We need an electric, unmanned, single-rotor helicopter for spraying rice and other field crops. The first customer is a rental firm. Its machines go out to a different farmer every few days, get landed badly, get hosed down and come back muddy. Plan on 100 a year.

It has to carry 15 litres of spray and put out at least 1.2 l/min, in even drops, with no dripping once the spray is off. One battery should empty one tank. Ready to fly but without liquid it must stay under 16 kg, so one person can lift it. It travels in a van, so packed for the road it can be 2.4 m long at most, and the spray gear no more than 2 m across. It must take a landing at 0.5 m/s with a full tank. Changing the battery in the field must not need tools. Renters aren't expert pilots, so it should stay calm enough to land by hand if a sensor fails. If the main battery dies, the pilot must still be able to steer it down. If the radio link is lost, the motor has to stop. Farm chemicals and wash water mustn't get into the control electronics.

We're a small machine shop that works in sheet, bar and plate. We have no composites room, and this volume won't justify injection moulds. Whatever breaks most often should come off with a few screws.

**Design reasoning**

**What the work asks of the machine**

Full, I expect about 29.4 kg: 15 kg of liquid and 14.4 kg of machine. That is 288 N of lift. The other cases are a 2 g pull-up, a full landing at 0.5 m/s, blade pull at full rotor speed, and loss of the main supply in flight. For equipment hung on the frame I take 5 g.

**Design decisions**

1. **Rotor of 1,100 mm radius at 1,200 rpm.** The disc is 3.8 m², so the ideal hover power is 288 × √(288 / (2 × 1.225 × 3.8)) = 1.6 kW. At an assumed rotor efficiency of 0.65 that is 2.5 kW, or 20 N m. With folding blades the van would admit a radius of about 1.39 m, which saves a fifth of the power. At the same tip speed, though, it needs about 12.9:1, and so a main gear of some 250 mm, wider than the body. I stay at 1,100 mm. The tail shaft stands 1,372 mm behind the mast, which leaves 92 mm between the two discs along the boom.

2. **One gear stage, not direct drive.** The motor gives 90 A × 0.029 N m/A = 2.6 N m and weighs 620 g. A direct-drive motor with ten times the torque would weigh about 6 kg at the same torque per kilogram, and break the 16 kg limit. A 13-tooth steel pinion drives a 133-tooth acetal gear, module 1.5 and 22 mm wide. The ratio of 10.2 gives 26.7 N m against the 20 needed. The tooth force is 26.7 / 0.09975 = 268 N, which asks about 19 MPa. Acetal runs dry against steel, but its life at that stress, warm and at 12.5 m/s, isn't shown and has to be worked out before release.

3. **The tail is driven from the mast, behind a freewheel.** A separate tail motor would stop with the main battery, just when the pilot needs to steer. Here a one-way bearing sits in the gear's hub, and the belt pulley is bolted to the mast. Rotor and tail therefore turn on together. A 100:20 belt gives the tail 6,000 rpm. At rated torque the tail must push 26.7 / 1.372 = 19.5 N.

4. **A stabiliser bar in the head.** A plain head leaves all damping to the gyro. A 980 mm bar with paddles damps the rotor mechanically, and two mixing levers add its motion to the swashplate's. It costs parts, but a failed sensor does not leave a renter with an undamped rotor.

5. **Tank under the mast.** Its centre lies 6 mm ahead of the mast, so 15 kg shifts the centre of mass by only 15 × 6 / 29.4 = 3 mm. A tank 150 mm off the mast would shift it by 77 mm as it empties. The battery goes in the nose, against the tail's weight.

6. **Spinning discs, not pressure nozzles.** A nozzle's drop size changes with pressure and flow; a disc's is set mainly by its speed. Four 62 mm discs take 0.63 l/min each, 2.5 in all, so that the tank is empty before the battery. At 9,000 rpm, flinging that off the rim would need 0.0104 kg/s × 942 rad/s × 0.031² = 0.0094 N m, above the motors' rated 0.008. The spray board therefore pulses their supply down to 6,000 rpm, which needs 0.0063 N m; the drops come out about half as large again. A 1.1 mm orifice in each valve takes 1.25 bar, so the four share evenly; a 0.8 mm one would take 4.5 bar. With the valves' own 0.7 bar that makes 2 bar, and the pump's 3 bar at 2.5 l/min leaves 1 for the hoses. The valves shut at 0.7 bar, to stop dripping.

**Carrying the rotor**

- Two 1.9 mm 6061 plates stand 64 mm apart. The mast's bearing blocks reach back to a bulkhead behind the gear and close a box round the mast. I estimate a sway frequency of 31 Hz, above the rotor's 20 Hz and below its two blades' 40 Hz, which crosses it on run-up; this is to be tested.
- A blade of about 0.49 kg, centred at 0.61 m, pulls 0.49 × 0.61 × 126² = 4.7 kN. A needle thrust bearing takes it into an M6 screw of class 12.9: 4,700 / 20.1 = 234 MPa in the thread.
- Without composites, the blades are cherry. Just beyond the root plates the pull is about 4,700 / (57 × 11.8) = 7 MPa along the grain. Bonded and bolted 7075 plates carry it to an 8 mm shoulder screw, on which the blade also folds. A brass nose weight brings the outer blade's centre of mass to 31% of the chord, against flutter. That is still behind the quarter chord, so the flutter speed has to be worked out, and the weight increased if it is too low.

**Moving the blades**

- I allow 4 N m of twisting load a blade. At the 39 mm pitch arm that is 103 N. The mixer's 19:43 arms cut it to 45 N, so two blades put 30 N on each of three servos. Each gives 1.1 / 0.024 = 46 N rated and 133 N at stall. Cyclic peaks are to be tested.
- The tail servo gives 1.4 N m at stall and works the tail pitch through a bellcrank and slider.

**Legs, tail and body**

- Each pair of legs is one 4.76 mm 7075 strap bent to an arch, so it springs. The rails that carry the tank sit on the legs. Eight 4 mm pins with R-clips hold skids and rails to each strap; with screws there, a strap would have 12 to undo.
- The tail boom is a 31.75 mm tube with two braces. Its fin is also the tail skid and meets the ground before the tail rotor does.
- The canopy hangs on four pins with R-clips and slides off forwards.

**Supply and leads**

- A 44.4 V, 10 Ah pack feeds a contactor and then the speed controller. Lost radio, the pilot's cut switch, a dead controller or the arming switch opens the contactor; the servos stay live. The switch on the controller box serves for arming alone: the controller holds the contactor open until the pilot starts the motor from outside the disc, and the pilot's cut switch does the stopping.
- A 0.85 Ah reserve pack takes over the servos' supply. With all four stalled at 15 A it lasts 0.85 / 15 × 60 = 3.4 minutes.
- Clips hold the leads on the side plates above the main gear. Tail leads follow the boom's left side. Hoses of 4 mm bore follow the spray boom.
- The control boards sit in a box with a foam lid gasket, rubber lead seals and a membrane vent.

**Making 100 a year**

- Plates, fin, legs and root plates: laser-cut aluminium; the legs are then bent along a 30 mm inside radius.
- Frame blocks, clamps and most head parts: milled or turned 6061, with cross holes drilled in jigs.
- Main gear, atomisers, skid saddles and rail blocks: turned or milled acetal. Booms, braces, rails and skids: aluminium tube.
- Mast, spindle, tail shaft and leg pins: 42CrMo4, ground where bearings sit.
- Tank: rotationally moulded HDPE, with neck and sump spin-welded in.
- Canopy: two vacuum-formed ASA halves, which need draft and even walls.
- Controller box, lid and paddles: printed ASA.
- Blades: routed cherry, sanded and painted.
- Bought: motor, servos, bearings, belt, pump, disc motors, packs, contactor, converter and radio.

**Assembly and service**

1. Fit each side plate with its servo, posts and electronics.
2. Screw the blocks and bulkhead to the left plate. Add gear stack, idlers and belt, then drop in the mast, and add the motor.
3. Add the decks and close with the right plate.
4. Slide in the tail boom with its case, draw the belt through it, lay the tail pulley in the belt's loop and push in the shaft. Moving the boom sets the belt tension. Then add tail rotor, fin and braces.
5. Add swashplate and head, then legs, tank and sprayer.
6. Fit the controller, wire up, strap in the battery, and add blades and canopy.

In service, a main blade comes off with one bolt, the fin with two screws, and each spray boom half with one screw once its clamps, hoses and ties are released. A leg strap comes off with four screws once its eight pins are pulled and the tank straps released. For a battery change, pull four clips, the canopy, the plug and two straps.

**Check against the brief**

- 15 litres: met; the tank holds about 16.
- At least 1.2 l/min: sized for 2.5, to be tested. Even drops and no dripping: to be tested.
- One battery per tank: sized for it, to be tested. Keeping 30% in the pack leaves 311 Wh. At an estimated 2.3 kW average that is 8 minutes, in which 1.4 l/min would put out only 11 litres. A pack a third larger would add about 0.9 kg in the nose and move the empty machine's centre of mass some 20 mm forward, so I keep this one. Instead the flow is 2.5 l/min, which empties the tank in 15 / 2.5 = 6 minutes and leaves 2 for take-off, turns and an error in that estimate. Drops, disc motors and battery use have to be tested at that flow.
- Under 16 kg: the mass budget with the battery is 12.6 kg. With metal and solid cherry I estimate 14.4 kg; to be weighed.
- Length up to 2.4 m: met, 2.11 m from the nose to the rear of the tail disc, with the main blades folded back. Spray gear up to 2 m: met, 1.78 m over the end plugs.
- Full landing at 0.5 m/s: I estimate 156 MPa in the legs with both skids down; to be tested. A bad landing on one skid loads them more and has yet to be worked out.
- Battery change without tools: met; clips, plug and hook-and-loop straps open by hand.
- Breakable parts off with a few screws: met for blades, fin and spray booms, and for a leg strap, which has four screws and eight pins and also needs the tank straps released. The pins' play, and the clips' hold in mud and stubble, have to be tested.
- Landing after a sensor or battery failure: provided for, to be tested. Motor stop on lost radio: provided for, to be tested.
- Water and chemicals kept out of the control electronics: to be tested for the box. Radio and satellite receivers, speed controller, converter, contactor and servos stand outside it unsealed, which is a miss; they must become sealed types.
- No composites or injection moulds: met, by the processes above. 100 a year: not shown; the shop's hours for each machine have to be added up.

Weak spots: the gears run open, so mud reaches them, which is a miss for a machine that comes back muddy. They need a formed ASA cover, at a little extra weight. Its shape has to be worked out round the side plates, the pinion and the canopy, which slides off close past the gear's rim, and how warm the acetal teeth run under it has to be tested. The arming switch lies under the rotor and may be used only while the rotor stands. Once it is on, the controller alone holds the motor off, so the contactor needs a start delay of its own, long enough to step clear. The grips need full-complement ball bearings; caged ones of the same size fit but must not be used, which is a miss too. The seats must go up to a size whose caged bearings carry the load too; it has to be worked out, and makes the grips heavier.

The model that follows has neither the gear cover, the larger grip seats, the start delay nor the sealed electronics. All four hold up its release.

design.py (build123d, millimetres) builds the pieces and their assembly, and ends with product, the parts list, where each made piece names the folder of its shop programs. Its other words: bodies: what moves as one, the first standing still; joins: how the copies of a body hold; joints: a tree, each at 0 in the pose drawn; loops: pins that close a linkage; couples: gears, screws, belts and cables; cables: drawn only; order: each copy with the way it comes from, and how far; show: about six seconds of the product at work; carries: the load of its use; yearly: how many are made in a year; spec: the ratings, loads, sizes and flows of such a product; drives: what moves each axis; tools: tool points with their payload; balances: it walks, flies, swims or balances. Part 1 of 5:

FILE: design.py
"""Electric single-rotor crop-spraying helicopter, 15 l. x points to the nose, the mast stands at x = y = 0."""

import functools
import math
from bisect import bisect
from collections import defaultdict
from contextlib import contextmanager
from itertools import accumulate

from build123d import *


# ---------------------------------------------------------------- main stations
HUB_Z = 632  # blade spindle above the ground
BOOM_Z = 405
TAIL_X = -1372  # tail shaft
ROTOR_R, TAIL_ROTOR_R, FLYBAR_R = 1100, 180, 490
AZIMUTH, TAIL_AZIMUTH = -40, 240
PITCH_RANGE, TAIL_PITCH_RANGE = (-3, 12), (-15, 25)
FOLD_RANGE, TAIL_FOLD_RANGE = [-129, 129], [-100, 100]  # of a blade about its bolt
ZERO_LIFT = 5.2  # pitch counts from the section's line of no lift, which stands so much steeper than its flat underside
GRIP_ANGLE, TAIL_GRIP_ANGLE = (sum(ends) / 2 - ZERO_LIFT for ends in (PITCH_RANGE, TAIL_PITCH_RANGE))

GAP, SHEET = 64, 1.9  # between the side plates
INNER, OUTER = GAP / 2, GAP / 2 + SHEET
FRAME_Z = 296  # lower edge
PLATE_EDGE = [(-322, 318, 6), (-304, FRAME_Z, 8), (212, FRAME_Z, 12), (236, 266, 8), (440, 266, 6), (448, 280, 6), (448, 298, 6), (266, 312, 16), (248, 394, 10), (170, 416, 20),
              (100, 484, 10), (58, 484, 8), (48, 475, 8), (-72, 475, 8), (-114, 469, 6), (-116, 426, 8), (-241, 426, 5), (-241, 386, 8), (-256, 382, 10), (-286, 346, 14), (-322, 340, 6)]
PLATE_WINDOWS = [[(-232, 328), (-196, 328), (-232, 374)], [(-176, 326), (-124, 326), (-124, 372), (-212, 372)], [(-94, 310), (-28, 310), (-28, 326), (-94, 326)],
                 [(28, 310), (140, 310), (140, 326), (28, 326)], [(84, 394), (140, 394), (140, 424), (104, 458), (84, 452)], [(-28, 428), (12, 428), (12, 450), (-28, 450)],
                 [(174, 338), (216, 338), (216, 384), (174, 384)], [(-76, 378), (-20, 378), (-20, 390.5), (-76, 390.5)], [(-2, 378), (52, 378), (52, 390.5), (-2, 390.5)]]
WINDOW_R = 6
GEAR_SLOT, BELT_SLOT = (-99, 99, 340, 371), (-62, 42, 397, 417)  # x and z, from and to
TAB_L, TAB_PLAY = 20, 0.3
BOTTOM_X, BOTTOM_Z, BOTTOM_TABS = (-137, 149), 299, (-110, 6, 122)
TRAY_X, TRAY_Z, TRAY_TABS = (250, 440), 280, (266, 345, 424)
BATTERY, BATTERY_X, STRAP_X, STRAP_W, STRAP_T = (180, 58, 118), 345, (305, 385), 20, 1.5
SPACER_D, STOP_Z, STOP_PLAY = 7.938, 290, 0.5
SPACERS = [*[(BATTERY_X + end * ((BATTERY[0] + SPACER_D) / 2 + STOP_PLAY), STOP_Z) for end in (1, -1)], (152, 408)]  # the first two stop the battery at its ends
BLOCK_L, BLOCK_H, BLOCK_SCREWS = 40, 11, 14  # mast bearing blocks
LOWER_BLOCK_Z, UPPER_BLOCK_Z = 328, 456
BULKHEAD_X, BULKHEAD_T, BRACE_RIB, BLOCK_SPINE = -110, 7, 4, (10, -38, -68)  # behind the main gear; with the blocks' tails and the plates it closes a box round the mast
BULKHEAD_BARS = (LOWER_BLOCK_Z + BLOCK_H, 389, 414, UPPER_BLOCK_Z - BULKHEAD_T)  # lower edges of its cross bars; the belt runs between the middle two
LEG_BLOCK_L, LEG_BLOCK_H, LEG_BLOCK_SCREWS, LEG_BOLTS = 48, 12, 18, (9, 22)
MOUNT_X, MOUNT_T, MOUNT_TOP, MOUNT_SCREWS, MOUNT_BOX_Y = (-162, -232), 12, 22, (5, 16), 14  # boom mounts
EAR_W, EAR_REACH, EAR_SCREW, SLIT, BLEND_R = 14, 8.5, 4.5, 3.5, 2.5  # all pinch clamps
PINCH_PLAY, PINCH_LEAD = 0.1, 0.5
SIDE_SCREW_L = {3: 8, 4: 10}
COMPOUND = 0.02  # play of a bearing's seat that takes retaining compound

# ---------------------------------------------------------------- main drive
MODULE, GEAR_TEETH, PINION_TEETH, SHIFT, BACKLASH = 1.5, 133, 13, 0.25, 0.15
MOTOR_X = MODULE * (GEAR_TEETH + PINION_TEETH) / 2
GEAR_Z, GEAR_W, GEAR_RIM_D, GEAR_WEB, WEB_Z, GEAR_HOLES, GEAR_HOLE_D, GEAR_HOLE_R = 343, 22, 185, 4, 355.5, 6, 48, 64  # 27 N m asks 19 MPa of the teeth
GEAR_HUB_D, GEAR_FLANGE_D, GEAR_HUB_LIP, GEAR_BOLT_R = 54, 69, 1.5, 31
CLUTCH, CLUTCH_Z = (20, 47, 14), 351  # the freewheel
CLUTCH_GRIP, GEAR_PILOT_PLAY = 0.06, 0.1  # the hub stays tight on the keyless outer ring when warm; pressing swells its pilot by half the play
SLEEVE_L, SLEEVE_FLANGE, SLEEVE_NOSE_D = 42, (25, 2.5), 18.5
PINION_W, PINION_HUB = 24, (14.5, 8)
MOTOR_D, MOTOR_H, MOTOR_SHAFT, MOTOR_BOLT_R, MOTOR_FLAT = 56, 62, 8, 19, 0.5
MOTOR_MOUNT_Z, MOTOR_MOUNT_H, MOTOR_MOUNT_SCREWS, MOTOR_MOUNT_BORE = 373, 10, 22, 24
MAST_D, MAST_BORE, MAST_FOOT, MAST_TOP, MAST_SEAT_D, MAST_SLIDE_D = 15, 9, 3, 578, 14.98, 14.96  # it slides into its bearings from above
CIRCLIP = dict(groove=14.3, slot=1.1, t=1, back=2.2, lug=3.6, wide=3.4, gap=3.3, eye=1.7)  # DIN 471, 15 x 1
DRIVE_BOLT_Z, HEAD_BOLT_Z, DRIVE_BOLT = 385, 568, 5  # both bolts are of class 12.9
HEAD_BOLT = dict(d=6, length=25, thread=5, tail=9.5, neck=(3.86, 2.4), head=(10, 4.5, 3))  # shoulder screw, ISO 7379
COLLAR_D, COLLAR_H = 25, 8
MAST_STEP = UPPER_BLOCK_Z + BLOCK_H + COLLAR_H  # above it the swashplate slides
MAST_BEARING, SWASH_BEARING, SWASH_SWIVEL = (15, 28, 7), (30, 42, 7), (15, 26, 9, 12, 22)
BELT_PITCH, BELT_W, BELT_LAND, BELT_BACK = 3, 9, 0.38, 0.8  # HTD 3M
DRIVE_TEETH, TAIL_TEETH = 100, 20
GROOVE = dict(depth=1.25, mouth=1.96, floor=1.66, root_r=0.85, tip_r=0.3)  # HTD 3M
DRIVE_R, TAIL_R = (teeth * BELT_PITCH / (2 * math.pi) for teeth in (DRIVE_TEETH, TAIL_TEETH))
PULLEY_Z, PULLEY_W, PULLEY_HUB_D, PULLEY_RIM_D, PULLEY_WEB, PULLEY_SEAT = CLUTCH_Z + CLUTCH[2], 11, 32, 86, 3, 13
IDLER_X, IDLER_D, IDLER_H, BRIDGE_L, BRIDGE_H, BRIDGE_SCREWS = -122, 16, 13, 22, 10, 7
IDLER_Y = TAIL_R + BELT_BACK + IDLER_D / 2

# ---------------------------------------------------------------- rotor head: x along the blades, y along the stabiliser bar
HUB_L, HUB_W, HUB_TOP, HUB_FOOT, HUB_NECK_H, HUB_CROWN_R, HUB_SLIT_L, HUB_FLOOR_BORE = 30, 27, 15, -74, 21, 9, 26, 12
BARREL_D, BARREL_L, BARREL_BORE, DAMPER, DAMPER_SEAT = 26, 50, 15, (12, 19.4, 10), 19.2  # the drive torque presses the dampers in by 0.4
FLYBAR_DROP, HUB_WINDOW = 40, (16.8, 22, 3.3)
BUTTON_D, BUTTON_H = 44, 8
SPINDLE_D, SPINDLE_FIT, JOURNAL_FIT, GRIP_BEARING, OUTER_BEARING, GRIP_X = 12, 11.99, 9.99, (12, 21, 5), (10, 22, 6), 27  # the pair bears the blade's coning moment, so both have a full complement of balls
NEEDLE_CAGE, NEEDLE_PLATE, RETAINER = (10.2, 21.95, 4), (10, 21.7, 2), (6.4, 17, 3)  # the needles bear 4.8 kN, a fifth of their static rating
GRIP_D, GRIP_L, GRIP_SHOULDER, GRIP_FORK, GRIP_BOLT, GRIP_FLATS, GRIP_PAD = 31, 102, 30, 46, 90, 34.5, 14
FORK_D, FORK_GAP, FORK_SWELL = 37.5, 22.5, (34, 42)  # the bearings pass between its cheeks
SHIM_T = 0.5
THRUST_W = NEEDLE_CAGE[2] + NEEDLE_PLATE[2]
SPINDLE_STEP = GRIP_X + GRIP_SHOULDER - 1
SPINDLE_END = GRIP_X + GRIP_SHOULDER + THRUST_W + SHIM_T + OUTER_BEARING[2]
HORN_R, HORN_X, ARM_T, ARM_FOOT, ARM_WEB, ARM_SCREWS = 39, 11.5, 9, 5, 6, (12, 26.5)  # the arm leads its blade, so a blade that flaps up loses a little pitch
BLADE = dict(chord=85, root=12, root_r=22, heel=36, flare=210, ramp=(120, 190), trailing=1.2, tip_r=20)
BLADE_BOLT = dict(d=8, length=35, thread=6, tail=11, neck=(4.58, 2.6), head=(13, 5.5, 4))  # shoulder screw, ISO 7379; a blade pulls 4.7 kN at 1200 rpm
BLADE_BUSH_D, BLADE_BUSH_L, FORK_PLAY, DRAG_WASHER_D = 12, 22.2, 0.1, 30
ROOT_PLATE, ROOT_BOLTS = dict(t=1.9, eye_r=16, tip_r=10, length=100), [(40, 6), (70, -4), (100, 0)]  # bonded and bolted on both faces, they take the pull out of the wood
ROOT_T = BLADE["root"] + 2 * ROOT_PLATE["t"]
DRAG_WASHER_T = (FORK_GAP - FORK_PLAY - ROOT_T) / 2
BLADE_L = ROTOR_R - GRIP_X - GRIP_BOLT
NOSE_WEIGHT, WEIGHT_INSET, WEIGHT_Y, WEIGHT_GROOVE = (400, 6.35, 4.8), 30, -15, (6.5, 5.4)  # brings the outer blade's centre of mass to 31% of the chord, against flutter
WEIGHT_AT = (BLADE_L - WEIGHT_INSET - NOSE_WEIGHT[0] / 2, WEIGHT_Y)
CLARK_Y_TOP = [(0, 3.5), (1.25, 5.45), (2.5, 6.5), (5, 7.9), (10, 9.6), (20, 11.36), (30, 11.7), (40, 11.4), (50, 10.52), (60, 9.15), (70, 7.35), (80, 5.22), (90, 2.8), (100, 0)]  # per cent of the chord
CLARK_Y_NOSE = [(0, 3.5), (1.25, 1.93), (2.5, 1.47), (5, 0.93), (10, 0.42), (20, 0)]
BOLT_CHORD, ROOT_SWELL = 0.3, 1.7
FLYBAR_D, FLYBAR_BEARING, FLYBAR_THREAD = 4, (4, 9, 4), 25
PADDLE_L, PADDLE_CHORD, PADDLE_T, PADDLE_NUT_Z, PADDLE_BAR = 140, 60, 9.5, 16, 0.3
PADDLE_WEIGHT, PADDLE_HOLLOW = dict(d=4.763, length=132, x=12.3), [(-7, 3.6), (-19, 2.7), (-35, 0.6)]  # together they bring its centre of mass on the bar
SEESAW_W, SEESAW_H, SEESAW_L, SEESAW_PAD, SEESAW_BORE = 16, 12, 91, (-26, 9), 6
CAGE_X, CAGE_BAR, CAGE_END, CAGE_H, CAGE_PAD = 39, 5, 8, 6, (14, 12)
MIXER_PIVOT, MIXER_LONG, MIXER_STACK, LEVER_BOSS_R = 20, 43, 15, 5.5
LEVER_T, LEVER_PLAY, PIVOT_D, PIVOT_FLANGE = 5, 0.1, 5, (8, 1)  # the acetal links turn on brass sleeves
LEVER_BEARING, LEVER_FLANGE, TEETER_SPACER, PIVOT_SPACER_D = (3, 8, 3), (9.2, 0.6), 2, 4.5  # levers and seesaw turn on pairs of MF83
LEVER_LIFT = SHIM_T + LEVER_FLANGE[1]  # of a lever over its seat
LEVER_STACK = LEVER_LIFT + LEVER_T + LEVER_FLANGE[1]
POST_D, POST_L = SPACER_D, 10
BALL_D, BALL_HALF, BALL_NECK, EYE_D, EYE_W, SHANK_D, SHANK_L, SHANK_THREAD = 7, 4.5, 4.2, 10.4, 3.4, 5.6, 17, 10
SWIVEL_D, SWIVEL_GRIP, LINK_L, LINK_EYE_R = 10, 0.07, 28, 6.8
SWASH_Z, SWASH_R, SWASH_LUG, SWASH_BORE, SWASH_NECK = 508, 60, 31, 24, (33, 3.5)
SWASH_BODY_D, LUG_T, LUG_END = 40, 7, 4
RING_D, RING_H, RING_ARM_W, RING_BORE = 49, 9, 8, 38.5
WASHOUT_D, WASHOUT_W, WASHOUT_BUSH, WASHOUT_ARM_H = 34, 30, (15, 17, 15), 11  # the base stays on its pins over the servos' whole swing
WASHOUT_H, WASHOUT_CRANKS = WASHOUT_BUSH[2], ((11, 25), (26, 43))
PIN_D, PIN_L, PIN_R, PIN_TURN, PIN_SEAT = 3, 40, 11.7, 28, 9
GUIDE_X, GUIDE_T, GUIDE_Z, GUIDE_TOWER, GUIDE_SLOT, GUIDE_SCREWS, GUIDE_SLEEVE_L, GUIDE_ROLLER = 70, 8, (460, 483), (18, 524), (472, 519), (466, 477), 15.5, (7.5, 6)
GUIDE_SHOULDER = (7, 5)  # with the washer under the screw's head it keeps the roller in the guide's slot
MIXER_X = SEESAW_W / 2 + MIXER_STACK - LEVER_FLANGE[1] - LEVER_T  # its inner face, which carries the balls
CAGE_Y = SEESAW_L / 2 + SHIM_T
CAGE_BALL = CAGE_X + CAGE_BAR + BALL_HALF
WASHOUT_Y = WASHOUT_W / 2 + LEVER_LIFT
LINK_SEAT_Y = LEVER_T / 2 + LEVER_PLAY  # face of a washout arm that carries its link
RING_Z = SWASH_Z - SWASH_SWIVEL[2] / 2 - SWASH_NECK[1] - RING_H
RING_BALL_Z = RING_Z + RING_H / 2

# ---------------------------------------------------------------- servos: standard case, 25-tooth spline
SERVO_L, SERVO_W, SERVO_EARS, SERVO_EAR_T, SERVO_HOLES, SERVO_UP, SERVO_DOWN, SERVO_AXIS = 40.4, 20, 54.5, 2.5, (49.5, 10), 10, 26.7, 10.1
SPLINE_D, SPLINE_TOP, HORN_FOOT, SERVO_HORN, SERVO_Z = 5.9, 15.4, 12.1, 24, 452
SERVO_MID = SERVO_AXIS - SERVO_L / 2
SERVO_ENDS = [SERVO_MID + side * SERVO_HOLES[0] / 2 for side in (1, -1)]
FRONT_SERVO_X, SIDE_SERVO_X = SWASH_R - SERVO_HORN, -SWASH_R / 2 - SERVO_HORN
NUT_PLATE = (7, 18, 4.76)

# ---------------------------------------------------------------- tail
BOOM_D, BOOM_WALL, BOOM_FRONT, CLAMP_WALL = 31.75, 0.9, -145, 3
BOOM_KEY_W, BOOM_SLOT_L = 3.2, 24  # a screw in a slot at its front, and one in a hole at its rear, keep the tail shaft level
CASE_X, CASE_W, CASE_H, CASE_R, CASE_SEAT, CASE_THROAT, CHEEK_R, CHEEK_T = (15, 46), 42, 38, 5, 24, 26, 14, 4
TAIL_SHAFT_D, TAIL_SEAT_D, TAIL_SLIDE_D, TAIL_BEARING, BEARING_FLANGE, TAIL_SPACER = 6, 6.005, 5.96, (6, 13, 5), (15, 1), (8, 2)
TAIL_PULLEY = dict(face=10.3, flange_d=23, flange=1.2, hub_d=14, hub=7.5)
POCKET_Y = (-(TAIL_PULLEY["face"] / 2 + TAIL_PULLEY["flange"] + TAIL_SPACER[1] + BEARING_FLANGE[1]), CASE_W / 2 - CHEEK_T)
SLIDER_Y, YOKE_Y, SLIDER_BEARING, SLIDER_NECK_D = -25, -40, (8, 16, 5), 10.5
YOKE_W, YOKE_H, YOKE_BORE, TAIL_HORN = 12, 8, 7.94, 16
SLIDER_RING = dict(d=21, z=(-3.5, 4), bore=13.5, lug=8)
CRANK_X, CRANK_EAR_Z, CRANK_EAR_T = 30, -22, 8
TAIL_HUB_D, TAIL_HUB_L, TAIL_GRIP_BEARING, TAIL_HUB_NECK = 14, 16, (5, 10, 4), 6.8
TAIL_GRIP_D, TAIL_GRIP_W, TAIL_GRIP_L, TAIL_SHOULDER, TAIL_FORK, TAIL_BOLT = 16, 14, 36, 6, 20, 30
TAIL_BLADE = dict(chord=34, root=5, root_r=8.5, heel=9.5, flare=50, ramp=(28, 46), trailing=1, tip_r=8)
TAIL_PLATE = dict(t=0.91, eye_r=7, tip_r=4.5, length=22)  # bonded on both faces of the root
TAIL_FORK_GAP = TAIL_BLADE["root"] + 2 * TAIL_PLATE["t"] + FORK_PLAY
TAIL_GRIP_X = YOKE_W / 2 + LEVER_PLAY + LEVER_T / 2 + BALL_HALF
TAIL_JOURNAL_END = TAIL_GRIP_X + TAIL_SHOULDER + 2 * TAIL_GRIP_BEARING[2] + SHIM_T
TAIL_HUB_Y = YOKE_Y - LINK_L - TAIL_HORN * math.sin(math.radians(TAIL_GRIP_ANGLE))
CRANK_Z = CRANK_EAR_Z - LEVER_LIFT - LEVER_T / 2
TAIL_SERVO_X, TAIL_SERVO_DROP, SERVO_CLAMP_T, SERVO_CLAMP_W, LEAD_BUSH = -1265, 45.5, 8, 18, (7, 11)
SERVO_LEAD_Z = SERVO_DOWN - 7 - TAIL_SERVO_DROP
FIN_X, FIN_T, FIN_CLAMP_T, FIN_SCREWS, FIN_LEG = -1137, 4.76, 12, (-29, -41), 8  # it is the tail skid too
FIN_L, FIN_SWEEP, FIN_ROOT, FIN_TIP, FIN_BAR, FIN_SLOTS = 272, 38, 28, 10, 5.5, ((22, 58), (68, 150))
BRACE_FOOT, BRACE_X, BRACE_D, BRACE_WALL, BRACE_CLAMP_T, BRACE_BOSS = (-313, 330), -1063, 7.938, 0.9, 15, (-13, 7)
BRACE_END = dict(d=9.2, nose=5, tang=14, tang_t=4, shoulder=20, spigot=18)
BRACE_L = math.hypot(BRACE_X - BRACE_FOOT[0], BOOM_Z - BRACE_FOOT[1])
GPS_D, GPS_H, GPS_PAD, WHIP_Y, WHIP_L = 52, 14, (16, 26), 20.4, 62
COMPASS_X, COMPASS_L, COMPASS_WALL, COMPASS_DUCT, COMPASS = -785, 116, 1.5, (12, 20), (24, 14, 4)

# ---------------------------------------------------------------- landing gear
LEG_X, LEG_T, LEG_W, FOOT_W, LEG_TAPER_Z = (-164, 176), 4.76, 54, 34, 150  # a full landing at 0.5 m/s asks 156 MPa and spreads each rail by 11
LEG_SHOULDER, LEG_LEAN, KNEE_Z, SHOULDER_R, KNEE_R, LEG_END_Z = 134, 16, 44, 30, 30, 0.5
TUBE_D, TUBE_WALL = 12.7, 1.2  # skids and rails
SKID_REAR, SKID_BEND_X, SKID_BEND_R, SKID_RISE, SKID_TOE, SKID_BOLTS = -215, 228, 52, 21, 71, 9
SADDLE_T, SADDLE_H, SADDLE_BED = 6.5, 11.5, 4.3
RAIL_Z, RAIL_BLOCK, RAIL_LIFT, RAIL_SEAT, RAIL_BOLTS = 194, (34, 32, 17), 8.5, 27, 11.3
LEG_PIN, LEG_CLIP = dict(d=4, hole=4.2, eye=1.3, head=(8, 2)), dict(wire=1, length=17.5)  # one pin fits both places: the saddle's bed makes the skid's stack as thick as the rail block's
LEG_CLIP_SEAT = RAIL_BLOCK[2] + LEG_T + LEG_CLIP["wire"] / 2
LEAN = math.radians(LEG_LEAN)
FOOT_Y = LEG_SHOULDER + (FRAME_Z - KNEE_Z) * math.tan(LEAN)
SKID_Y = FOOT_Y + SADDLE_BED + TUBE_D / 2
RAIL_PAD_Z = RAIL_Z - RAIL_LIFT * math.sin(LEAN)
RAIL_PAD_Y = LEG_SHOULDER + (FRAME_Z - RAIL_PAD_Z) * math.tan(LEAN)

# ---------------------------------------------------------------- spray system
TANK_X, TANK_TOP, TANK_L, TANK_W, TANK_WALL, TANK_DRAFT = sum(LEG_X) / 2, 282, 278, 404, 2.2, 3  # its ledges stay on the rails while the legs spring
BOWL_L, BOWL_W, BOWL_SIDE_Z, BOWL_Z, TANK_R, TANK_EDGE_R, LEDGE_R = 264, 324, 150, 82, 24, 14, 3.5
LEDGE_Z = RAIL_Z + TUBE_D / 2
SUMP_D, SUMP_Z, SUMP_HOLE, SUMP_FLANGE, OUTLET_THREAD, OUTLET_Z = 40, 75, 16, (24, 6), 10, 57
FILLER_AT, FILLER_HOLE, FILLER_BORE, FILLER_FLANGE, FILLER_THREAD, FILLER_H = (-63, -110), 78, 70, (92, 2), (84, 6), 21  # the cap comes off in two turns
THREAD_RELIEF, CAP_THREAD_Z = 5, 9
CAP_D, CAP_Z, CAP_TOP, CAP_FLUTES, GASKET_T, GASKET_SQUEEZE = 94, 4, 26, 12, 2, 0.4
PAD_X, PAD_SIZE = (-60, 80), (40, 50)
TANK_STRAP_Y, TANK_STRAP_T, BUCKLE = 47, 1.2, (34, 24, 8)  # two straps run round its belly and over the legs
PUMP_X, PUMP_Z, PUMP_D, PUMP_H, PUMP_PORT, PUMP_FEET, PUMP_SCREWS = -232, 115, 38, 110, 97, (15, 25, 80), (16, 312)
HANGER_W, HANGER_T, HANGER_Z = 50, 3.04, (124, 322)
SPRAY_X, SPRAY_Z, SPRAY_SPAN, SPRAY_D, SPRAY_WALL = -290, 284, 1770, 15.875, 0.9
SOCKET_D, SOCKET_WALL, SOCKET_L, SPRAY_ROOT, SPRAY_BOLT_Y = 19.05, 1.5, 240, 45, 100
SPRAY_HANGER_T, SPRAY_HANGER_H, SPRAY_HANGER_SCREWS = 8, 34, (7, 26)
ATOMISER_Y, CUP_D, CUP_WALL, CUP_H, CUP_TOP_T, CUP_DROP, CUP_SCREWS = (-840, -280, 280, 840), 50, 1.5, 68, 2.5, 26, 8
BASE_H, BASE_SPIGOT, BASE_FLOOR, BASE_PORT, BASE_FACE, BASE_RIM, ATOMISER_CLAMP_T = 12, 9, 3, 6.5, 24, 6.5, 10
JET_R, JET_D = 17, 2  # the orifice in each valve takes 1.25 bar at 0.63 l/min, so the four share the flow evenly; the liquid drops on the disc at 3.3 m/s
DISC_D, DISC_GAP, DISC_H, DISC_HUB, DISC_DISH, DISC_LIP = 62, 2, 12, (12, 6), 4, (1, 1.5)
DISC_GROOVES, DISC_GROOVE, DISC_NOTCH = 36, dict(d=1.587, depth=0.5, start=19), (4.763, 1)  # each groove ends on a tooth, which sheds even drops
CAN_D, CAN_L, CAN_SHAFT, CAN_SHAFT_L, CAN_SCREWS = 24.4, 30.5, 2, 16, 8.5  # disc motor
HOSE, SUCTION_HOSE, HOSE_DROP, HOSE_BEND, BARB_L, TEE_R, VALVE_REACH = (4, 6), (6, 9), 16, 20, 9, 5, 8

CANOPY_ROWS = [(-250, 76, 320, 510, 416), (-150, 78, 300, 522, 404), (-50, 103, 250, 538, 372), (30, 113, 220, 538, 352), (80, 114, 210, 533, 343), (160, 112, 206, 527, 333), (243, 105, 208, 509, 327),
               (337, 93, 216, 476, 323), (430, 73, 245, 433, 321), (502, 49, 275, 387, 320), (541, 27, 292, 351, 320), (555, 13, 305, 335, 320), (560, 3.5, 316, 324, 320)]  # x, half width, bottom, top, widest line
CANOPY_TRIM = [(206, 190), (208, 330, 20), (-15, 366, 300), (-238, 388, 6), (-242, 430, 40), (-228, 459, 14), (-150, 460, 300), (-80, 467, 150), (-20, 491, 200), (36, 520, 100), (74, 546)]
CANOPY_FULL, CANOPY_WALL, CANOPY_DRAFT, CANOPY_SKIRT, BOND_LINE = (2.3, 2.8), 1.5, 3, 4, 0.16
CANOPY_POSTS = {"Front post": (232, 320, 69), "Rear post": (-194, 416, 39)}  # x, z, length
GROMMET = dict(hole=10, bore=6, d=14, lip=11.6, flange=2)
CANOPY_PIN, R_CLIP = dict(d=6, length=11, stud=8, relief=(2.9, 1.5), eye=2), dict(wire=1.6, length=36)  # the canopy springs over its pins by hand
CLIP_SEAT = 2 * GROMMET["flange"] + CANOPY_WALL + R_CLIP["wire"] / 2

# ---------------------------------------------------------------- electrics
BOX_X, BOX_L, BOX_W, BOX_H, BOX_WALL, BOX_R, BOX_BOSS_D, BOX_POST_H = -238, 180, 64, 42, 2, 5, 7, 5
LID_GASKET, LID_STOP = (2, 5), (5, 1.4)  # thickness and width of the foam; the stops let the screws squeeze it by 30%
SEAL_W, SEAL_Z, SEAL_T, SEAL_SQUEEZE, SEAL_LAP = 42, 23, 3, 0.7, 2.5  # a rubber block in each end, with one hole for each lead
LOW_ROW, HIGH_ROW = 29.5, 35.5
PORTS = {  # in the front (1) and the rear (-1) seal: y, height and diameter of each lead
    1: {"contactor": (-15, LOW_ROW, 2.5), "right servo": (-9, LOW_ROW, 3), "left servo": (0, LOW_ROW, 3), "front servo": (9, LOW_ROW, 3), "throttle": (15, LOW_ROW, 2.2),
        "7.4 V black": (-14, HIGH_ROW, 3.5), "7.4 V red": (-8, HIGH_ROW, 3.5), "12 V red": (-2, HIGH_ROW, 2.5), "12 V black": (3, HIGH_ROW, 2.5), "receiver": (13, HIGH_ROW, 2.5)},
    -1: {"pump": (-15.5, LOW_ROW, 3), **{f"disc {k}": (6 * k - 16, LOW_ROW, 2.5) for k in range(1, 5)}, "tail servo": (-6, HIGH_ROW, 3), "GPS": (7, HIGH_ROW, 2.2), "compass": (13, HIGH_ROW, 2.2)},
}
BOARD_T, BOARD_INSET = 1.6, 4
BOARD_SIZE, BOARD_X = {"Flight board": (72, 50), "Spray board": (64, 46), "Sensor board": (18, 30)}, {"Flight board": 44.5, "Spray board": -48.5}
SENSOR_X, SENSOR_WEIGHT, GEL_PAD = -4, (18, 31.75, 4.763), (13, 22, 5)  # 25 g on the gel float at about 50 Hz, well under tail rotor, motor and gears
SWITCH_AT, VENT_AT, VENT = (-60, 28), (-30, 28), (3, 12, 0.4)  # on the box's left wall
UNIT_AT, UNIT_SIZE, UNIT_SCREWS, ESC_H, CONVERTER_H = (195, 362), (84, 48), (30, 17), 30, 18
CONTACTOR_AT, CONTACTOR, CONTACTOR_HOLES = (195, 377), (52, 40, 20), [(-18, 14), (18, 14)]
RESERVE_AT, RESERVE = (330, 284), (56, 30, 14)
PLUG, PLUG_ENTRY, PLUG_X, PLUG_POLES = (23, 12, 20), 10, 274, 5.5
BATTERY_LEAD, PHASE_LEAD = 6.5, 5  # 8 and 10 AWG in silicone
RECEIVER, RECEIVER_X = (40, 26, 12), -116
HEADER_H, POLE_PITCH = 9, 5
HEADERS = {  # x and y of each connector on its board
    "Flight board": {"7.4 V": (5, -11), "right servo": (22, -10), "left servo": (22, 0), "front servo": (22, 10), "contactor": (20, -20), "throttle": (22, 20.5), "receiver": (8, 20.5),
                     "tail servo": (-26, -10), "GPS": (-22, 6), "compass": (-22, 13), "sensor": (-31.5, 2), "spray link": (-21, -20.5), "arming": (-21, 20.5)},
    "Spray board": {"12 V": (18, 13), "spray link": (24, -12), "enable": (4, 19), "pump": (-12, -17), **{f"disc {k}": (-22, PORTS[-1][f"disc {k}"][0]) for k in range(1, 5)}},
    "Sensor board": {"sensor": (3.5, 0)},
}
CLIP_X, CLIP_Z, RISER_CLIP = (-85, -11, 63), 381, (-133, 412)  # the clips keep the leads off the main gear
TAIL_TIES, TAIL_BUNDLE, SPRAY_TIES, SPRAY_BUNDLE = (-420, -600, -930), (4.5, 4.5), (170, 420, 700), (4.5, 3.5)

# ================================================================ features
THREAD_PITCH = {2: 0.4, 2.5: 0.45, 3: 0.5, 4: 0.7, 5: 0.8, 6: 1, 8: 1.25, 10: 1}  # M10 is the fine M10x1
CLEAR = {2: 2.4, 2.5: 2.9, 3: 3.4, 4: 4.5, 5: 5.5, 6: 6.6}
LOW = (Align.CENTER, Align.CENTER, Align.MIN)
X, Y, Z = Vector(1, 0, 0), Vector(0, 1, 0), Vector(0, 0, 1)
SIDES = (1, -1)
FEATURES = []  # turned profiles, holes and threads as they are modelled: the programs are worked out from them


def at(origin=(0, 0, 0), z=Z, x=None):
    return Plane(origin, x_dir=x, z_dir=z).location


def polar(r, degrees):
    return r * math.cos(math.radians(degrees)), r * math.sin(math.radians(degrees))


def outline(*corners):
    """A face through corners (x, y), or (x, y, radius) where one is rounded."""
    points = [Vector(c[0], c[1]) for c in corners]
    ends, edges = [], []
    for k, corner in enumerate(corners):
        p = points[k]
        back, on = (points[k - 1] - p).normalized(), (points[(k + 1) % len(points)] - p).normalized()
        r, half = corner[2] if len(corner) > 2 else 0, math.radians(back.get_angle(on)) / 2
        ends.append((p + back * (r / math.tan(half)), p + (back + on).normalized() * (r / math.sin(half) - r), p + on * (r / math.tan(half))) if r else (p,))
    for here, after in zip(ends, ends[1:] + ends[:1]):
        if len(here) == 3:
            edges.append(Edge.make_three_point_arc(*here))
        if (after[0] - here[-1]).length > 1e-6:
            edges.append(Edge.make_line(here[-1], after[0]))
    face = Face(Wire(edges))
    return face if face.normal_at().Z > 0 else -face


def mirrored(*half):
    """The corners of an outline that is symmetric about x = 0, from those of its right half."""
    return [*half, *[(-c[0], *c[1:]) for c in half[::-1] if c[0]]]


def cross_member(length, notch_w, notch_y, r=3.5):
    """The plan of a block between the side plates, relieved between its screws."""
    half = [(notch_w / 2, notch_y, r), (notch_w / 2, INNER), (length / 2, INNER)]
    return outline(*mirrored(*half, *[(x, -y, *rest) for x, y, *rest in half[::-1]]))


def turned(*corners, mode=Mode.ADD):
    """Revolves corners (diameter, z), or (diameter, z, chamfer), about z."""
    points, profile = [Vector(c[0] / 2, c[1]) for c in corners], []
    for k, corner in enumerate(corners):
        p = points[k]
        cut = [p + (q - p).normalized() * corner[2] for q in (points[k - 1], points[(k + 1) % len(points)])] if len(corner) > 2 else [p]
        profile += [(q.X, q.Y) for q in cut]
    FEATURES.append(dict(kind="turn", profile=profile))
    revolve(Plane.XZ * outline(*profile), Axis.Z, mode=mode)


def hole(mouth, way, d, depth, kind="drill", blind=False, lead=0):
    """A hole from its mouth along way. kind: drill, ream, tap, seat (flat floor), or lead (only the chamfer of a hole that is there). A blind tap has three pitches of pilot below it; lead is the chamfer at the mouth."""
    FEATURES.append(dict(kind=kind, at=Vector(mouth), way=Vector(way), d=d, depth=depth, blind=blind, lead=lead))
    r, wall = d / 2, [(0, 0), (d / 2 + lead, 0), *[(d / 2, lead)] * (0 < lead < depth), (d / 2, depth)]
    if blind and kind == "tap":
        r, depth = round(d - THREAD_PITCH[d] + 0.01, 1) / 2, depth + 3 * THREAD_PITCH[d]
        wall += [(r, wall[-1][1]), (r, depth)]
    point = r / math.tan(math.radians(59)) * blind
    tool = Solid.revolve(Plane.XZ * outline(*wall, (0, depth + point)), 360, Axis.Z)
    add(at(mouth, way) * tool, mode=Mode.SUBTRACT)


def side_holes(spots, d):
    """Tapped holes at (x, z) in both ends of a block that stands between the side plates."""
    for x, z in spots:
        for side in SIDES:
            hole((x, side * INNER, z), -side * Y, d, SIDE_SCREW_L[d] - 0.5, "tap", blind=True)


def blend(plan, r):
    """Rounds the inside corners of the sketch that is being built, for the cutter."""
    face = plan.sketch_local.face()
    hollow = [v for v in face.vertices() if sum(face.is_inside(Vector(v) + Vector(polar(0.2, a))) for a in range(5, 360, 15)) > 13]
    fillet(hollow, r)


def lever(*eyes):
    """The outline round eyes (x, y, radius), each joined to the first by its tangents."""
    x0, y0, r0 = eyes[0]
    with BuildSketch() as plan:
        for x, y, r in eyes:
            with Locations((x, y)):
                Circle(r)
        for x, y, r in eyes[1:]:
            way, spread = math.degrees(math.atan2(y - y0, x - x0)), math.degrees(math.acos((r0 - r) / math.hypot(x - x0, y - y0)))
            rim = [Vector(cx, cy) + Vector(polar(cr, way + side * spread)) for cx, cy, cr, side in ((x0, y0, r0, 1), (x, y, r, 1), (x, y, r, -1), (x0, y0, r0, -1))]
            add(outline(*[(p.X, p.Y) for p in rim]))
    return plan.sketch


def pinch_ring(bore, thickness, turn, *lugs):
    """A slit ring with its lugs; the ears point along y, turned by turn, and an M3 screw draws them together."""
    r, ears = bore / 2 + CLAMP_WALL, Rot(0, 0, turn)
    with BuildSketch() as plan:
        Circle(r)
        add([ears * outline(*mirrored((EAR_W / 2, 0), (EAR_W / 2, r + EAR_REACH, 2))), *lugs])
        blend(plan, BLEND_R)
        Circle((bore + PINCH_PLAY) / 2, mode=Mode.SUBTRACT)
        add(ears * outline(*mirrored((SLIT / 2, 0), (SLIT / 2, 2 * r))), mode=Mode.SUBTRACT)
    extrude(plan.sketch, thickness, dir=Z)
    for z, inward in ((0, Z), (thickness, -Z)):
        hole((0, 0, z), inward, bore + PINCH_PLAY, PINCH_LEAD, "lead", lead=PINCH_LEAD)
    for side, d, kind in ((1, CLEAR[3], "drill"), (-1, 3, "tap")):
        hole(Vector(side * EAR_W / 2, r + EAR_SCREW, thickness / 2).rotate(Axis.Z, turn), (-side * X).rotate(Axis.Z, turn), d, (EAR_W - SLIT) / 2, kind)


def bush(bore, d, length, edge=0.3):
    with BuildPart() as part:
        turned((bore, 0), (d, 0, edge), (d, length, edge), (bore, length))
    return part.part


def tube(d, wall, length, holes=(), hole_d=0):
    """A sawn tube along z, with cross holes along x."""
    with BuildPart() as part:
        with BuildSketch():
            Circle(d / 2)
            Circle(d / 2 - wall, mode=Mode.SUBTRACT)
        extrude(amount=length)
        for z in holes:
            hole((d / 2, 0, z), -X, hole_d, d)
    return part.part


def cut_teeth(teeth, shift, z0, z1):
    """Cuts involute gaps, 20 degrees, into a blank about z; a tooth stands on +x."""
    pitch_r, angle = MODULE * teeth / 2, math.radians(20)
    base_r, root_r, tip_r = pitch_r * math.cos(angle), pitch_r + MODULE * (shift - 1.25), pitch_r + MODULE * (shift + 1)
    half = (math.pi / 2 + 2 * shift * math.tan(angle) - BACKLASH / MODULE) / teeth + math.tan(angle) - angle

    def flank(r):
        roll = math.acos(min(base_r / r, 1))
        return math.degrees(half - math.tan(roll) + roll)

    low, edges = max(base_r, root_r), []
    for k in range(teeth):
        mid, step = 360 * k / teeth, 360 / teeth
        radii = (low, (low + tip_r) / 2, tip_r)
        edges += [Edge.make_three_point_arc(*[polar(r, mid + side * flank(r)) for r in radii]) for side in SIDES]
        edges.append(Edge.make_three_point_arc(*[polar(tip_r, mid + side * flank(tip_r)) for side in (-1, 0, 1)]))
        edges.append(Edge.make_line(polar(root_r, mid + flank(low)), polar(root_r, mid + step - flank(low))))
        if low > root_r:
            edges += [Edge.make_line(polar(root_r, mid + side * flank(low)), polar(low, mid + side * flank(low))) for side in SIDES]
    gaps = Face(Wire.make_circle(tip_r + 1), [Wire(edges)])
    extrude(Pos(0, 0, z0) * gaps, z1 - z0, dir=Z, mode=Mode.SUBTRACT)


def cut_belt_grooves(teeth, z0, z1):
    """Cuts HTD grooves into a blank about z."""
    r, g = teeth * BELT_PITCH / (2 * math.pi) - BELT_LAND, GROOVE
    half = [(math.sqrt(r ** 2 - g["mouth"] ** 2 / 4), g["mouth"] / 2, g["tip_r"]), (r - g["depth"], g["floor"] / 2, g["root_r"])]
    groove = [*[(x, -y, round_r) for x, y, round_r in half], *half[::-1]]
    rim = outline(*[(*tuple(Vector(x, y).rotate(Axis.Z, 360 * k / teeth))[:2], round_r) for k in range(teeth) for x, y, round_r in groove])
    extrude(Pos(0, 0, z0) * Face(Wire.make_circle(r + 1), [rim.outer_wire()]), z1 - z0, dir=Z, mode=Mode.SUBTRACT)


# ================================================================ frame
BULKHEAD_MID = BULKHEAD_X + BULKHEAD_T / 2
BLOCK_SCREW_X = (BLOCK_SCREWS, -BLOCK_SCREWS, BULKHEAD_MID)


def frame_screws():
    """(x, z, thread) of the screws that go through each side plate, by the piece that they hold."""
    return {
        "blocks": [(x, z + BLOCK_H / 2, 3) for z in (LOWER_BLOCK_Z, UPPER_BLOCK_Z) for x in BLOCK_SCREW_X],
        "bulkhead": [(BULKHEAD_MID, z + BULKHEAD_T / 2, 3) for z in BULKHEAD_BARS],
        "legs": [(x + side * LEG_BLOCK_SCREWS, FRAME_Z + LEG_BLOCK_H / 2, 4) for x in LEG_X for side in SIDES],
        "motor": [(MOTOR_X + side * MOTOR_MOUNT_SCREWS, MOTOR_MOUNT_Z + MOTOR_MOUNT_H / 2, 4) for side in SIDES],
        "guide": [(GUIDE_X + GUIDE_T / 2, z, 3) for z in GUIDE_SCREWS],
        "bridge": [(IDLER_X + side * BRIDGE_SCREWS, BOOM_Z - IDLER_H / 2 - BRIDGE_H / 2, 3) for side in SIDES],
        "mounts": [(x, BOOM_Z + z, 3) for x in MOUNT_X for z in MOUNT_SCREWS],
        "spacers": [(x, z, 4) for x, z in SPACERS],
    }


SPRAY_SCREWS = [(SPRAY_X + side * SPRAY_HANGER_SCREWS[0], SPRAY_Z + SPRAY_HANGER_SCREWS[1]) for side in SIDES]
PUMP_HANGER_SCREWS = [(PUMP_X + side * PUMP_SCREWS[0], PUMP_SCREWS[1]) for side in SIDES]
UNIT_HOLES = [(sx * UNIT_SCREWS[0], sz * UNIT_SCREWS[1]) for sx in SIDES for sz in SIDES]


def make_side_plate():
    holes = [spot for name, spots in frame_screws().items() if name != "motor" for spot in spots]
    holes += [(x, z, 4) for x, z, *_ in (BRACE_FOOT, *SPRAY_SCREWS, *PUMP_HANGER_SCREWS, *CANOPY_POSTS.values())]
    holes += [(x0 + x, z0 + z, 3) for (x0, z0), spots in ((UNIT_AT, UNIT_HOLES), (CONTACTOR_AT, CONTACTOR_HOLES)) for x, z in spots]
    holes += [(x + side * SERVO_HOLES[1] / 2, SERVO_Z + end, 3) for x in (FRONT_SERVO_X, SIDE_SERVO_X) for side in SIDES for end in SERVO_ENDS]
    with BuildPart() as plate:
        with BuildSketch():
            add(outline(*PLATE_EDGE))
            add([outline(*[(x, z, WINDOW_R) for x, z in window]) for window in PLATE_WINDOWS], mode=Mode.SUBTRACT)
            add([outline((x0, z0, 3), (x1, z0, 3), (x1, z1, 3), (x0, z1, 3)) for x0, x1, z0, z1 in (GEAR_SLOT, BELT_SLOT)], mode=Mode.SUBTRACT)
            with Locations(*[(x, SERVO_Z + SERVO_MID) for x in (FRONT_SERVO_X, SIDE_SERVO_X)]):
                Rectangle(SERVO_W + 0.5, SERVO_L + 0.5, mode=Mode.SUBTRACT)
            with Locations(*[(x, z + SHEET / 2) for z, tabs in ((BOTTOM_Z, BOTTOM_TABS), (TRAY_Z, TRAY_TABS)) for x in tabs]):
                Rectangle(TAB_L + TAB_PLAY, SHEET + TAB_PLAY, mode=Mode.SUBTRACT)
            with Locations(*[(x, z) for x, z, _ in frame_screws()["motor"]]):
                SlotCenterToCenter(1.5, CLEAR[4], mode=Mode.SUBTRACT)  # sets the mesh
            with Locations((SWASH_R, SERVO_Z), *[(x, BOOM_Z - BOOM_D / 2 - CLAMP_WALL - EAR_SCREW) for x in MOUNT_X]):
                Circle(4, mode=Mode.SUBTRACT)  # ways for a key
            for d in (3, 4):
                with Locations(*[(x, z) for x, z, thread in holes if thread == d]):
                    Circle(CLEAR[d] / 2, mode=Mode.SUBTRACT)
        extrude(amount=SHEET)
    return plate.part


def tabbed_deck(ends, tabs):
    """A deck between the side plates, with tabs that reach through them."""
    with BuildSketch() as plan:
        with Locations((sum(ends) / 2, 0)):
            RectangleRounded(ends[1] - ends[0], GAP, 2)
        with Locations(*[(x, 0) for x in tabs]):
            Rectangle(TAB_L, 2 * OUTER)
    return plan.sketch


def make_bottom_plate():
    with BuildPart() as plate:
        with BuildSketch():
            add(tabbed_deck(BOTTOM_X, BOTTOM_TABS))
            SlotOverall(GAP, 40, mode=Mode.SUBTRACT)  # way to the mast's circlip
            with Locations((BOTTOM_TABS[-1] + 1, 0)):
                RectangleRounded(38, 46, WINDOW_R, mode=Mode.SUBTRACT)
            with Locations(*[(x, 0) for x in PAD_X]):
                RectangleRounded(PAD_SIZE[0] - 16, PAD_SIZE[1] - 16, WINDOW_R, mode=Mode.SUBTRACT)
            with Locations(((GAP / 2 + PAD_X[1] - PAD_SIZE[0] / 2) / 2 + 1, 0)):
                RectangleRounded(20, 46, WINDOW_R, mode=Mode.SUBTRACT)
        extrude(amount=SHEET)
    return plate.part


def make_battery_tray():
    with BuildPart() as tray:
        with BuildSketch():
            add(tabbed_deck(TRAY_X, TRAY_TABS))
            with Locations(*[(x, side * INNER) for x in STRAP_X for side in SIDES]):
                Rectangle(STRAP_W + 2, GAP - BATTERY[1], mode=Mode.SUBTRACT)  # the straps pass here
            with Locations(*[(x, 0) for x in (TRAY_TABS[0] + 6, TRAY_TABS[1], TRAY_TABS[2] - 6)]):
                RectangleRounded(28, 40, WINDOW_R, mode=Mode.SUBTRACT)
        extrude(amount=SHEET)
    return tray.part


def standoff(length):
    with BuildPart() as part:
        turned((0, 0), (SPACER_D, 0, 0.3), (SPACER_D, length, 0.3), (0, length))
        hole((0, 0, 0), Z, 4, 10, "tap", blind=True)
        hole((0, 0, length), -Z, 4, 10, "tap", blind=True)
    return part.part


def make_frame_spacer():
    return standoff(GAP)


def make_front_post():
    return standoff(CANOPY_POSTS["Front post"][2])


def make_rear_post():
    return standoff(CANOPY_POSTS["Rear post"][2])


def make_bearing_block():
    """Its tail reaches back between the side servos to the bulkhead."""
    (_, d, w), (spine, front, back), bar = MAST_BEARING, BLOCK_SPINE, BULKHEAD_X + BULKHEAD_T
    half = [(-BLOCK_L / 2, d / 2), (front, spine / 2, 8), (back, spine / 2, 8), (bar, INNER - BRACE_RIB, 3.5), (bar, INNER), (BULKHEAD_X, INNER)]
    with BuildPart() as block:
        with BuildSketch() as plan:
            add([cross_member(BLOCK_L, 18, 21), outline(*half, *[(x, -y, *r) for x, y, *r in half[::-1]])])
            fillet([v for v in plan.vertices() if abs(v.X + BLOCK_L / 2) < 0.01 and abs(v.Y) < INNER - 1], 3.5)
            add(outline((back, 0, 3.5), *[(bar, side * (INNER - BRACE_RIB - spine / 2), 3.5) for side in SIDES]), mode=Mode.SUBTRACT)
        extrude(amount=BLOCK_H)
        hole((0, 0, BLOCK_H), -Z, d - 4, BLOCK_H, "seat")
        hole((0, 0, BLOCK_H), -Z, d + COMPOUND, w, "seat", lead=0.4)  # 6902
        side_holes([(x, BLOCK_H / 2) for x in BLOCK_SCREW_X], 3)
    return block.part


def make_bulkhead():
    """Two braced bays, and the belt's window between them; y is the height."""
    r, wide, bars = 2.5, INNER - BRACE_RIB, BULKHEAD_BARS
    with BuildPart() as bulkhead:
        with BuildSketch():
            add(outline(*mirrored((INNER, bars[0]), (INNER, UPPER_BLOCK_Z))))
            add(outline(*mirrored((wide - BRACE_RIB, bars[1] + BULKHEAD_T, r), (wide - BRACE_RIB, bars[2], r))), mode=Mode.SUBTRACT)
            for low, high in ((bars[0] + BULKHEAD_T, bars[1]), (bars[2] + BULKHEAD_T, bars[3])):
                slope = (high - low) / wide
                rise = BRACE_RIB / 2 * math.hypot(1, slope)
                add(outline((0, high - rise, r), *[(side * (wide - rise / slope), low, r) for side in SIDES]), mode=Mode.SUBTRACT)
                add([outline((side * rise / slope, high, r), (side * wide, high, r), (side * wide, low + rise, r)) for side in SIDES], mode=Mode.SUBTRACT)
        extrude(amount=BULKHEAD_T)
        for z in bars:
            for side in SIDES:
                hole((side * INNER, z + BULKHEAD_T / 2, BULKHEAD_T / 2), -side * X, 3, SIDE_SCREW_L[3] - 0.5, "tap", blind=True)
    return bulkhead.part


def make_leg_block():
    with BuildPart() as block:
        with BuildSketch():
            Rectangle(LEG_BLOCK_L, GAP)
            RectangleRounded(LEG_BLOCK_L - 10, 32, 5, mode=Mode.SUBTRACT)
        extrude(amount=LEG_BLOCK_H)
        for x, y in [(sx * LEG_BOLTS[0], sy * LEG_BOLTS[1]) for sx in SIDES for sy in SIDES]:
            hole((x, y, LEG_BLOCK_H), -Z, 4, LEG_BLOCK_H, "tap")
        side_holes([(side * LEG_BLOCK_SCREWS, LEG_BLOCK_H / 2) for side in SIDES], 4)
    return block.part


MOTOR_BOLTS = [polar(MOTOR_BOLT_R, 45 + 90 * k) for k in range(4)]


def make_motor_mount():
    with BuildPart() as mount:
        extrude(cross_member(MOTOR_D, 30, 23), MOTOR_MOUNT_H)
        hole((0, 0, MOTOR_MOUNT_H), -Z, MOTOR_MOUNT_BORE, MOTOR_MOUNT_H, "seat", lead=0.4)  # pilots the motor's boss
        for x, y in MOTOR_BOLTS:
            hole((x, y, MOTOR_MOUNT_H), -Z, CLEAR[4], MOTOR_MOUNT_H)
        side_holes([(side * MOTOR_MOUNT_SCREWS, MOTOR_MOUNT_H / 2) for side in SIDES], 4)
    return mount.part


def make_idler_bridge():
    with BuildPart() as bridge:
        with BuildSketch():
            Rectangle(BRIDGE_L, GAP)
            RectangleRounded(BRIDGE_L - 8, 22, 4, mode=Mode.SUBTRACT)
        extrude(amount=BRIDGE_H)
        for side in SIDES:
            hole((0, side * IDLER_Y, BRIDGE_H), -Z, 4, BRIDGE_H, "tap")
        side_holes([(side * BRIDGE_SCREWS, BRIDGE_H / 2) for side in SIDES], 3)
    return bridge.part


def make_swash_guide():
    with BuildPart() as guide:
        with BuildSketch():
            add(outline(*mirrored((INNER, GUIDE_Z[0]), (INNER, GUIDE_Z[1]), (GUIDE_TOWER[0] / 2, GUIDE_Z[1], 6), (GUIDE_TOWER[0] / 2, GUIDE_TOWER[1], 6))))
            with Locations((0, sum(GUIDE_SLOT) / 2)):
                SlotOverall(GUIDE_SLOT[1] - GUIDE_SLOT[0], GUIDE_ROLLER[0] + 0.15, rotation=90, mode=Mode.SUBTRACT)
            with Locations(*[(side * (INNER - 17), sum(GUIDE_Z) / 2) for side in SIDES]):
                RectangleRounded(11, 14, 5, mode=Mode.SUBTRACT)
        extrude(amount=GUIDE_T)
        for z in GUIDE_SCREWS:
            for side in SIDES:
                hole((side * INNER, z, GUIDE_T / 2), -side * X, 3, SIDE_SCREW_L[3] - 0.5, "tap", blind=True)
    return guide.part

def make_boom_mount():
    with BuildPart() as mount:
        pinch_ring(BOOM_D, MOUNT_T, 180, outline(*mirrored((INNER, 0), (INNER, MOUNT_TOP))))
        hole((0, MOUNT_TOP, MOUNT_T / 2), -Y, 3, MOUNT_TOP - BOOM_D / 2 + 0.5, "tap")
        for side in SIDES:
            hole((side * MOUNT_BOX_Y, MOUNT_TOP, MOUNT_T / 2), -Y, 3, 7, "tap", blind=True)
            for z in MOUNT_SCREWS:
                hole((side * INNER, z, MOUNT_T / 2), -side * X, 3, SIDE_SCREW_L[3] - 0.5, "tap", blind=True)
    return mount.part


def make_nut_plate():
    with BuildPart() as plate:
        with BuildSketch():
            RectangleRounded(*NUT_PLATE[:2], 2)
        extrude(amount=NUT_PLATE[2])
        for side in SIDES:
            hole((0, side * SERVO_HOLES[1] / 2, NUT_PLATE[2]), -Z, 3, NUT_PLATE[2], "tap")
    return plate.part


# ================================================================ main drive
def make_mast():
    """z = 0 is the face of the circlip that bears on the lower bearing."""
    top, step, groove, slot = MAST_TOP - LOWER_BLOCK_Z, MAST_STEP - LOWER_BLOCK_Z, CIRCLIP["groove"], CIRCLIP["slot"]
    with BuildPart() as mast:
        turned((MAST_BORE, -MAST_FOOT), (MAST_SEAT_D, -MAST_FOOT, 0.5), (MAST_SEAT_D, -slot), (groove, -slot), (groove, 0), (MAST_SEAT_D, 0), (MAST_SEAT_D, step), (MAST_SLIDE_D, step + 1), (MAST_SLIDE_D, top, 0.8), (MAST_BORE, top))
        hole((0, MAST_D / 2, DRIVE_BOLT_Z - LOWER_BLOCK_Z), -Y, DRIVE_BOLT + 0.1, MAST_D)
        hole((0, MAST_D / 2, HEAD_BOLT_Z - LOWER_BLOCK_Z), -Y, HEAD_BOLT["d"] + 0.02, MAST_D, "ream")
    return mast.part


def make_mast_collar():
    with BuildPart() as collar:
        turned((MAST_D + 0.02, 0, 0.3), (MAST_D + 3.5, 0), (MAST_D + 3.5, 1), (COLLAR_D, 1), (COLLAR_D, COLLAR_H, 0.5), (MAST_D + 0.02, COLLAR_H, 0.3))
        for way in (X, -Y):
            hole(way * (COLLAR_D / 2) + Z * (COLLAR_H + 1) / 2, -way, 4, (COLLAR_D - MAST_D) / 2 + 1, "tap")
    return collar.part


def make_clutch_sleeve():
    """z = 0 is the face that the clutch stands on; its nose stands on the lower bearing's inner ring."""
    (d, t), nose = SLEEVE_FLANGE, LOWER_BLOCK_Z + MAST_BEARING[2] - CLUTCH_Z
    with BuildPart() as sleeve:
        turned((MAST_D + 0.02, nose), (SLEEVE_NOSE_D, nose, 0.3), (SLEEVE_NOSE_D, -t), (d, -t, 0.3), (d, 0), (CLUTCH[0] + 0.02, 0), (CLUTCH[0] + 0.02, CLUTCH[2] - 1), (CLUTCH[0] - 0.03, CLUTCH[2]),
               (CLUTCH[0] - 0.03, SLEEVE_L, 0.5), (MAST_D + 0.02, SLEEVE_L, 0.5))
        hole((0, CLUTCH[0] / 2, DRIVE_BOLT_Z - CLUTCH_Z), -Y, DRIVE_BOLT + 0.1, CLUTCH[0])
    return sleeve.part


GEAR_BOLTS = [polar(GEAR_BOLT_R, 30 + 360 * k / GEAR_HOLES) for k in range(GEAR_HOLES)]


def make_gear_hub():
    """z = 0 is the lip that the clutch stands on."""
    top, (_, d, w), lip = WEB_Z - CLUTCH_Z, CLUTCH, GEAR_HUB_LIP
    pilot, seat = GEAR_HUB_D - GEAR_PILOT_PLAY, d - CLUTCH_GRIP
    with BuildPart() as hub:
        turned((d - 4, -lip), (GEAR_FLANGE_D, -lip, 0.5), (GEAR_FLANGE_D, top), (pilot, top), (pilot, w, 0.5), (seat, w, 0.5), (seat, 0), (d - 4, 0))  # CSK20
        for x, y in GEAR_BOLTS:
            hole((x, y, top), -Z, 3, top + lip, "tap")
    return hub.part


def make_main_gear():
    d, low, high = MODULE * (GEAR_TEETH + 2 - 2 * SHIFT), WEB_Z - GEAR_Z, WEB_Z - GEAR_Z + GEAR_WEB
    with BuildPart() as gear:
        turned((GEAR_HUB_D, low, 0.5), (GEAR_RIM_D, low), (GEAR_RIM_D, 0), (d, 0), (d, GEAR_W), (GEAR_RIM_D, GEAR_W), (GEAR_RIM_D, high), (GEAR_HUB_D, high))
        with PolarLocations(GEAR_HOLE_R, GEAR_HOLES):
            Cylinder(GEAR_HOLE_D / 2, GEAR_W, align=LOW, mode=Mode.SUBTRACT)
        for x, y in GEAR_BOLTS:
            hole((x, y, high), -Z, CLEAR[3], GEAR_WEB)
        cut_teeth(GEAR_TEETH, -SHIFT, 0, GEAR_W)
    return gear.part


def make_pinion():
    d, (hub_d, hub_l) = MODULE * (PINION_TEETH + 2 + 2 * SHIFT), PINION_HUB
    with BuildPart() as pinion:
        turned((MOTOR_SHAFT, 0), (d, 0), (d, PINION_W), (hub_d, PINION_W), (hub_d, PINION_W + hub_l, 0.4), (MOTOR_SHAFT, PINION_W + hub_l, 0.4))
        hole((hub_d / 2, 0, PINION_W + hub_l / 2), -X, 4, hub_d / 2 - 2, "tap")
        cut_teeth(PINION_TEETH, SHIFT, 0, PINION_W)
    return pinion.part


def make_drive_pulley():
    blank, top, bolt = 2 * DRIVE_R, BOOM_Z + PULLEY_W / 2 - PULLEY_Z, DRIVE_BOLT_Z - PULLEY_Z
    low, bore = top - PULLEY_W, CLUTCH[0]
    with BuildPart() as pulley:
        turned((bore, 0, 0.5), (SLEEVE_FLANGE[0], 0), (PULLEY_HUB_D, 3.5), (PULLEY_HUB_D, low), (blank, low), (blank, top), (PULLEY_RIM_D, top), (PULLEY_RIM_D, low + PULLEY_WEB), (bore, low + PULLEY_WEB))
        cut_belt_grooves(DRIVE_TEETH, low, top)
        with PolarLocations((PULLEY_HUB_D + PULLEY_RIM_D) / 4, GEAR_HOLES):
            Cylinder(10, top, align=LOW, mode=Mode.SUBTRACT)
        hole((0, -PULLEY_HUB_D / 2, bolt), Y, 9, PULLEY_HUB_D / 2 - PULLEY_SEAT, "seat")
        hole((0, -PULLEY_SEAT, bolt), Y, DRIVE_BOLT + 0.1, PULLEY_SEAT - 5)
        hole((0, PULLEY_HUB_D / 2, bolt), -Y, DRIVE_BOLT, PULLEY_HUB_D / 2 - 8, "tap")
    return pulley.part
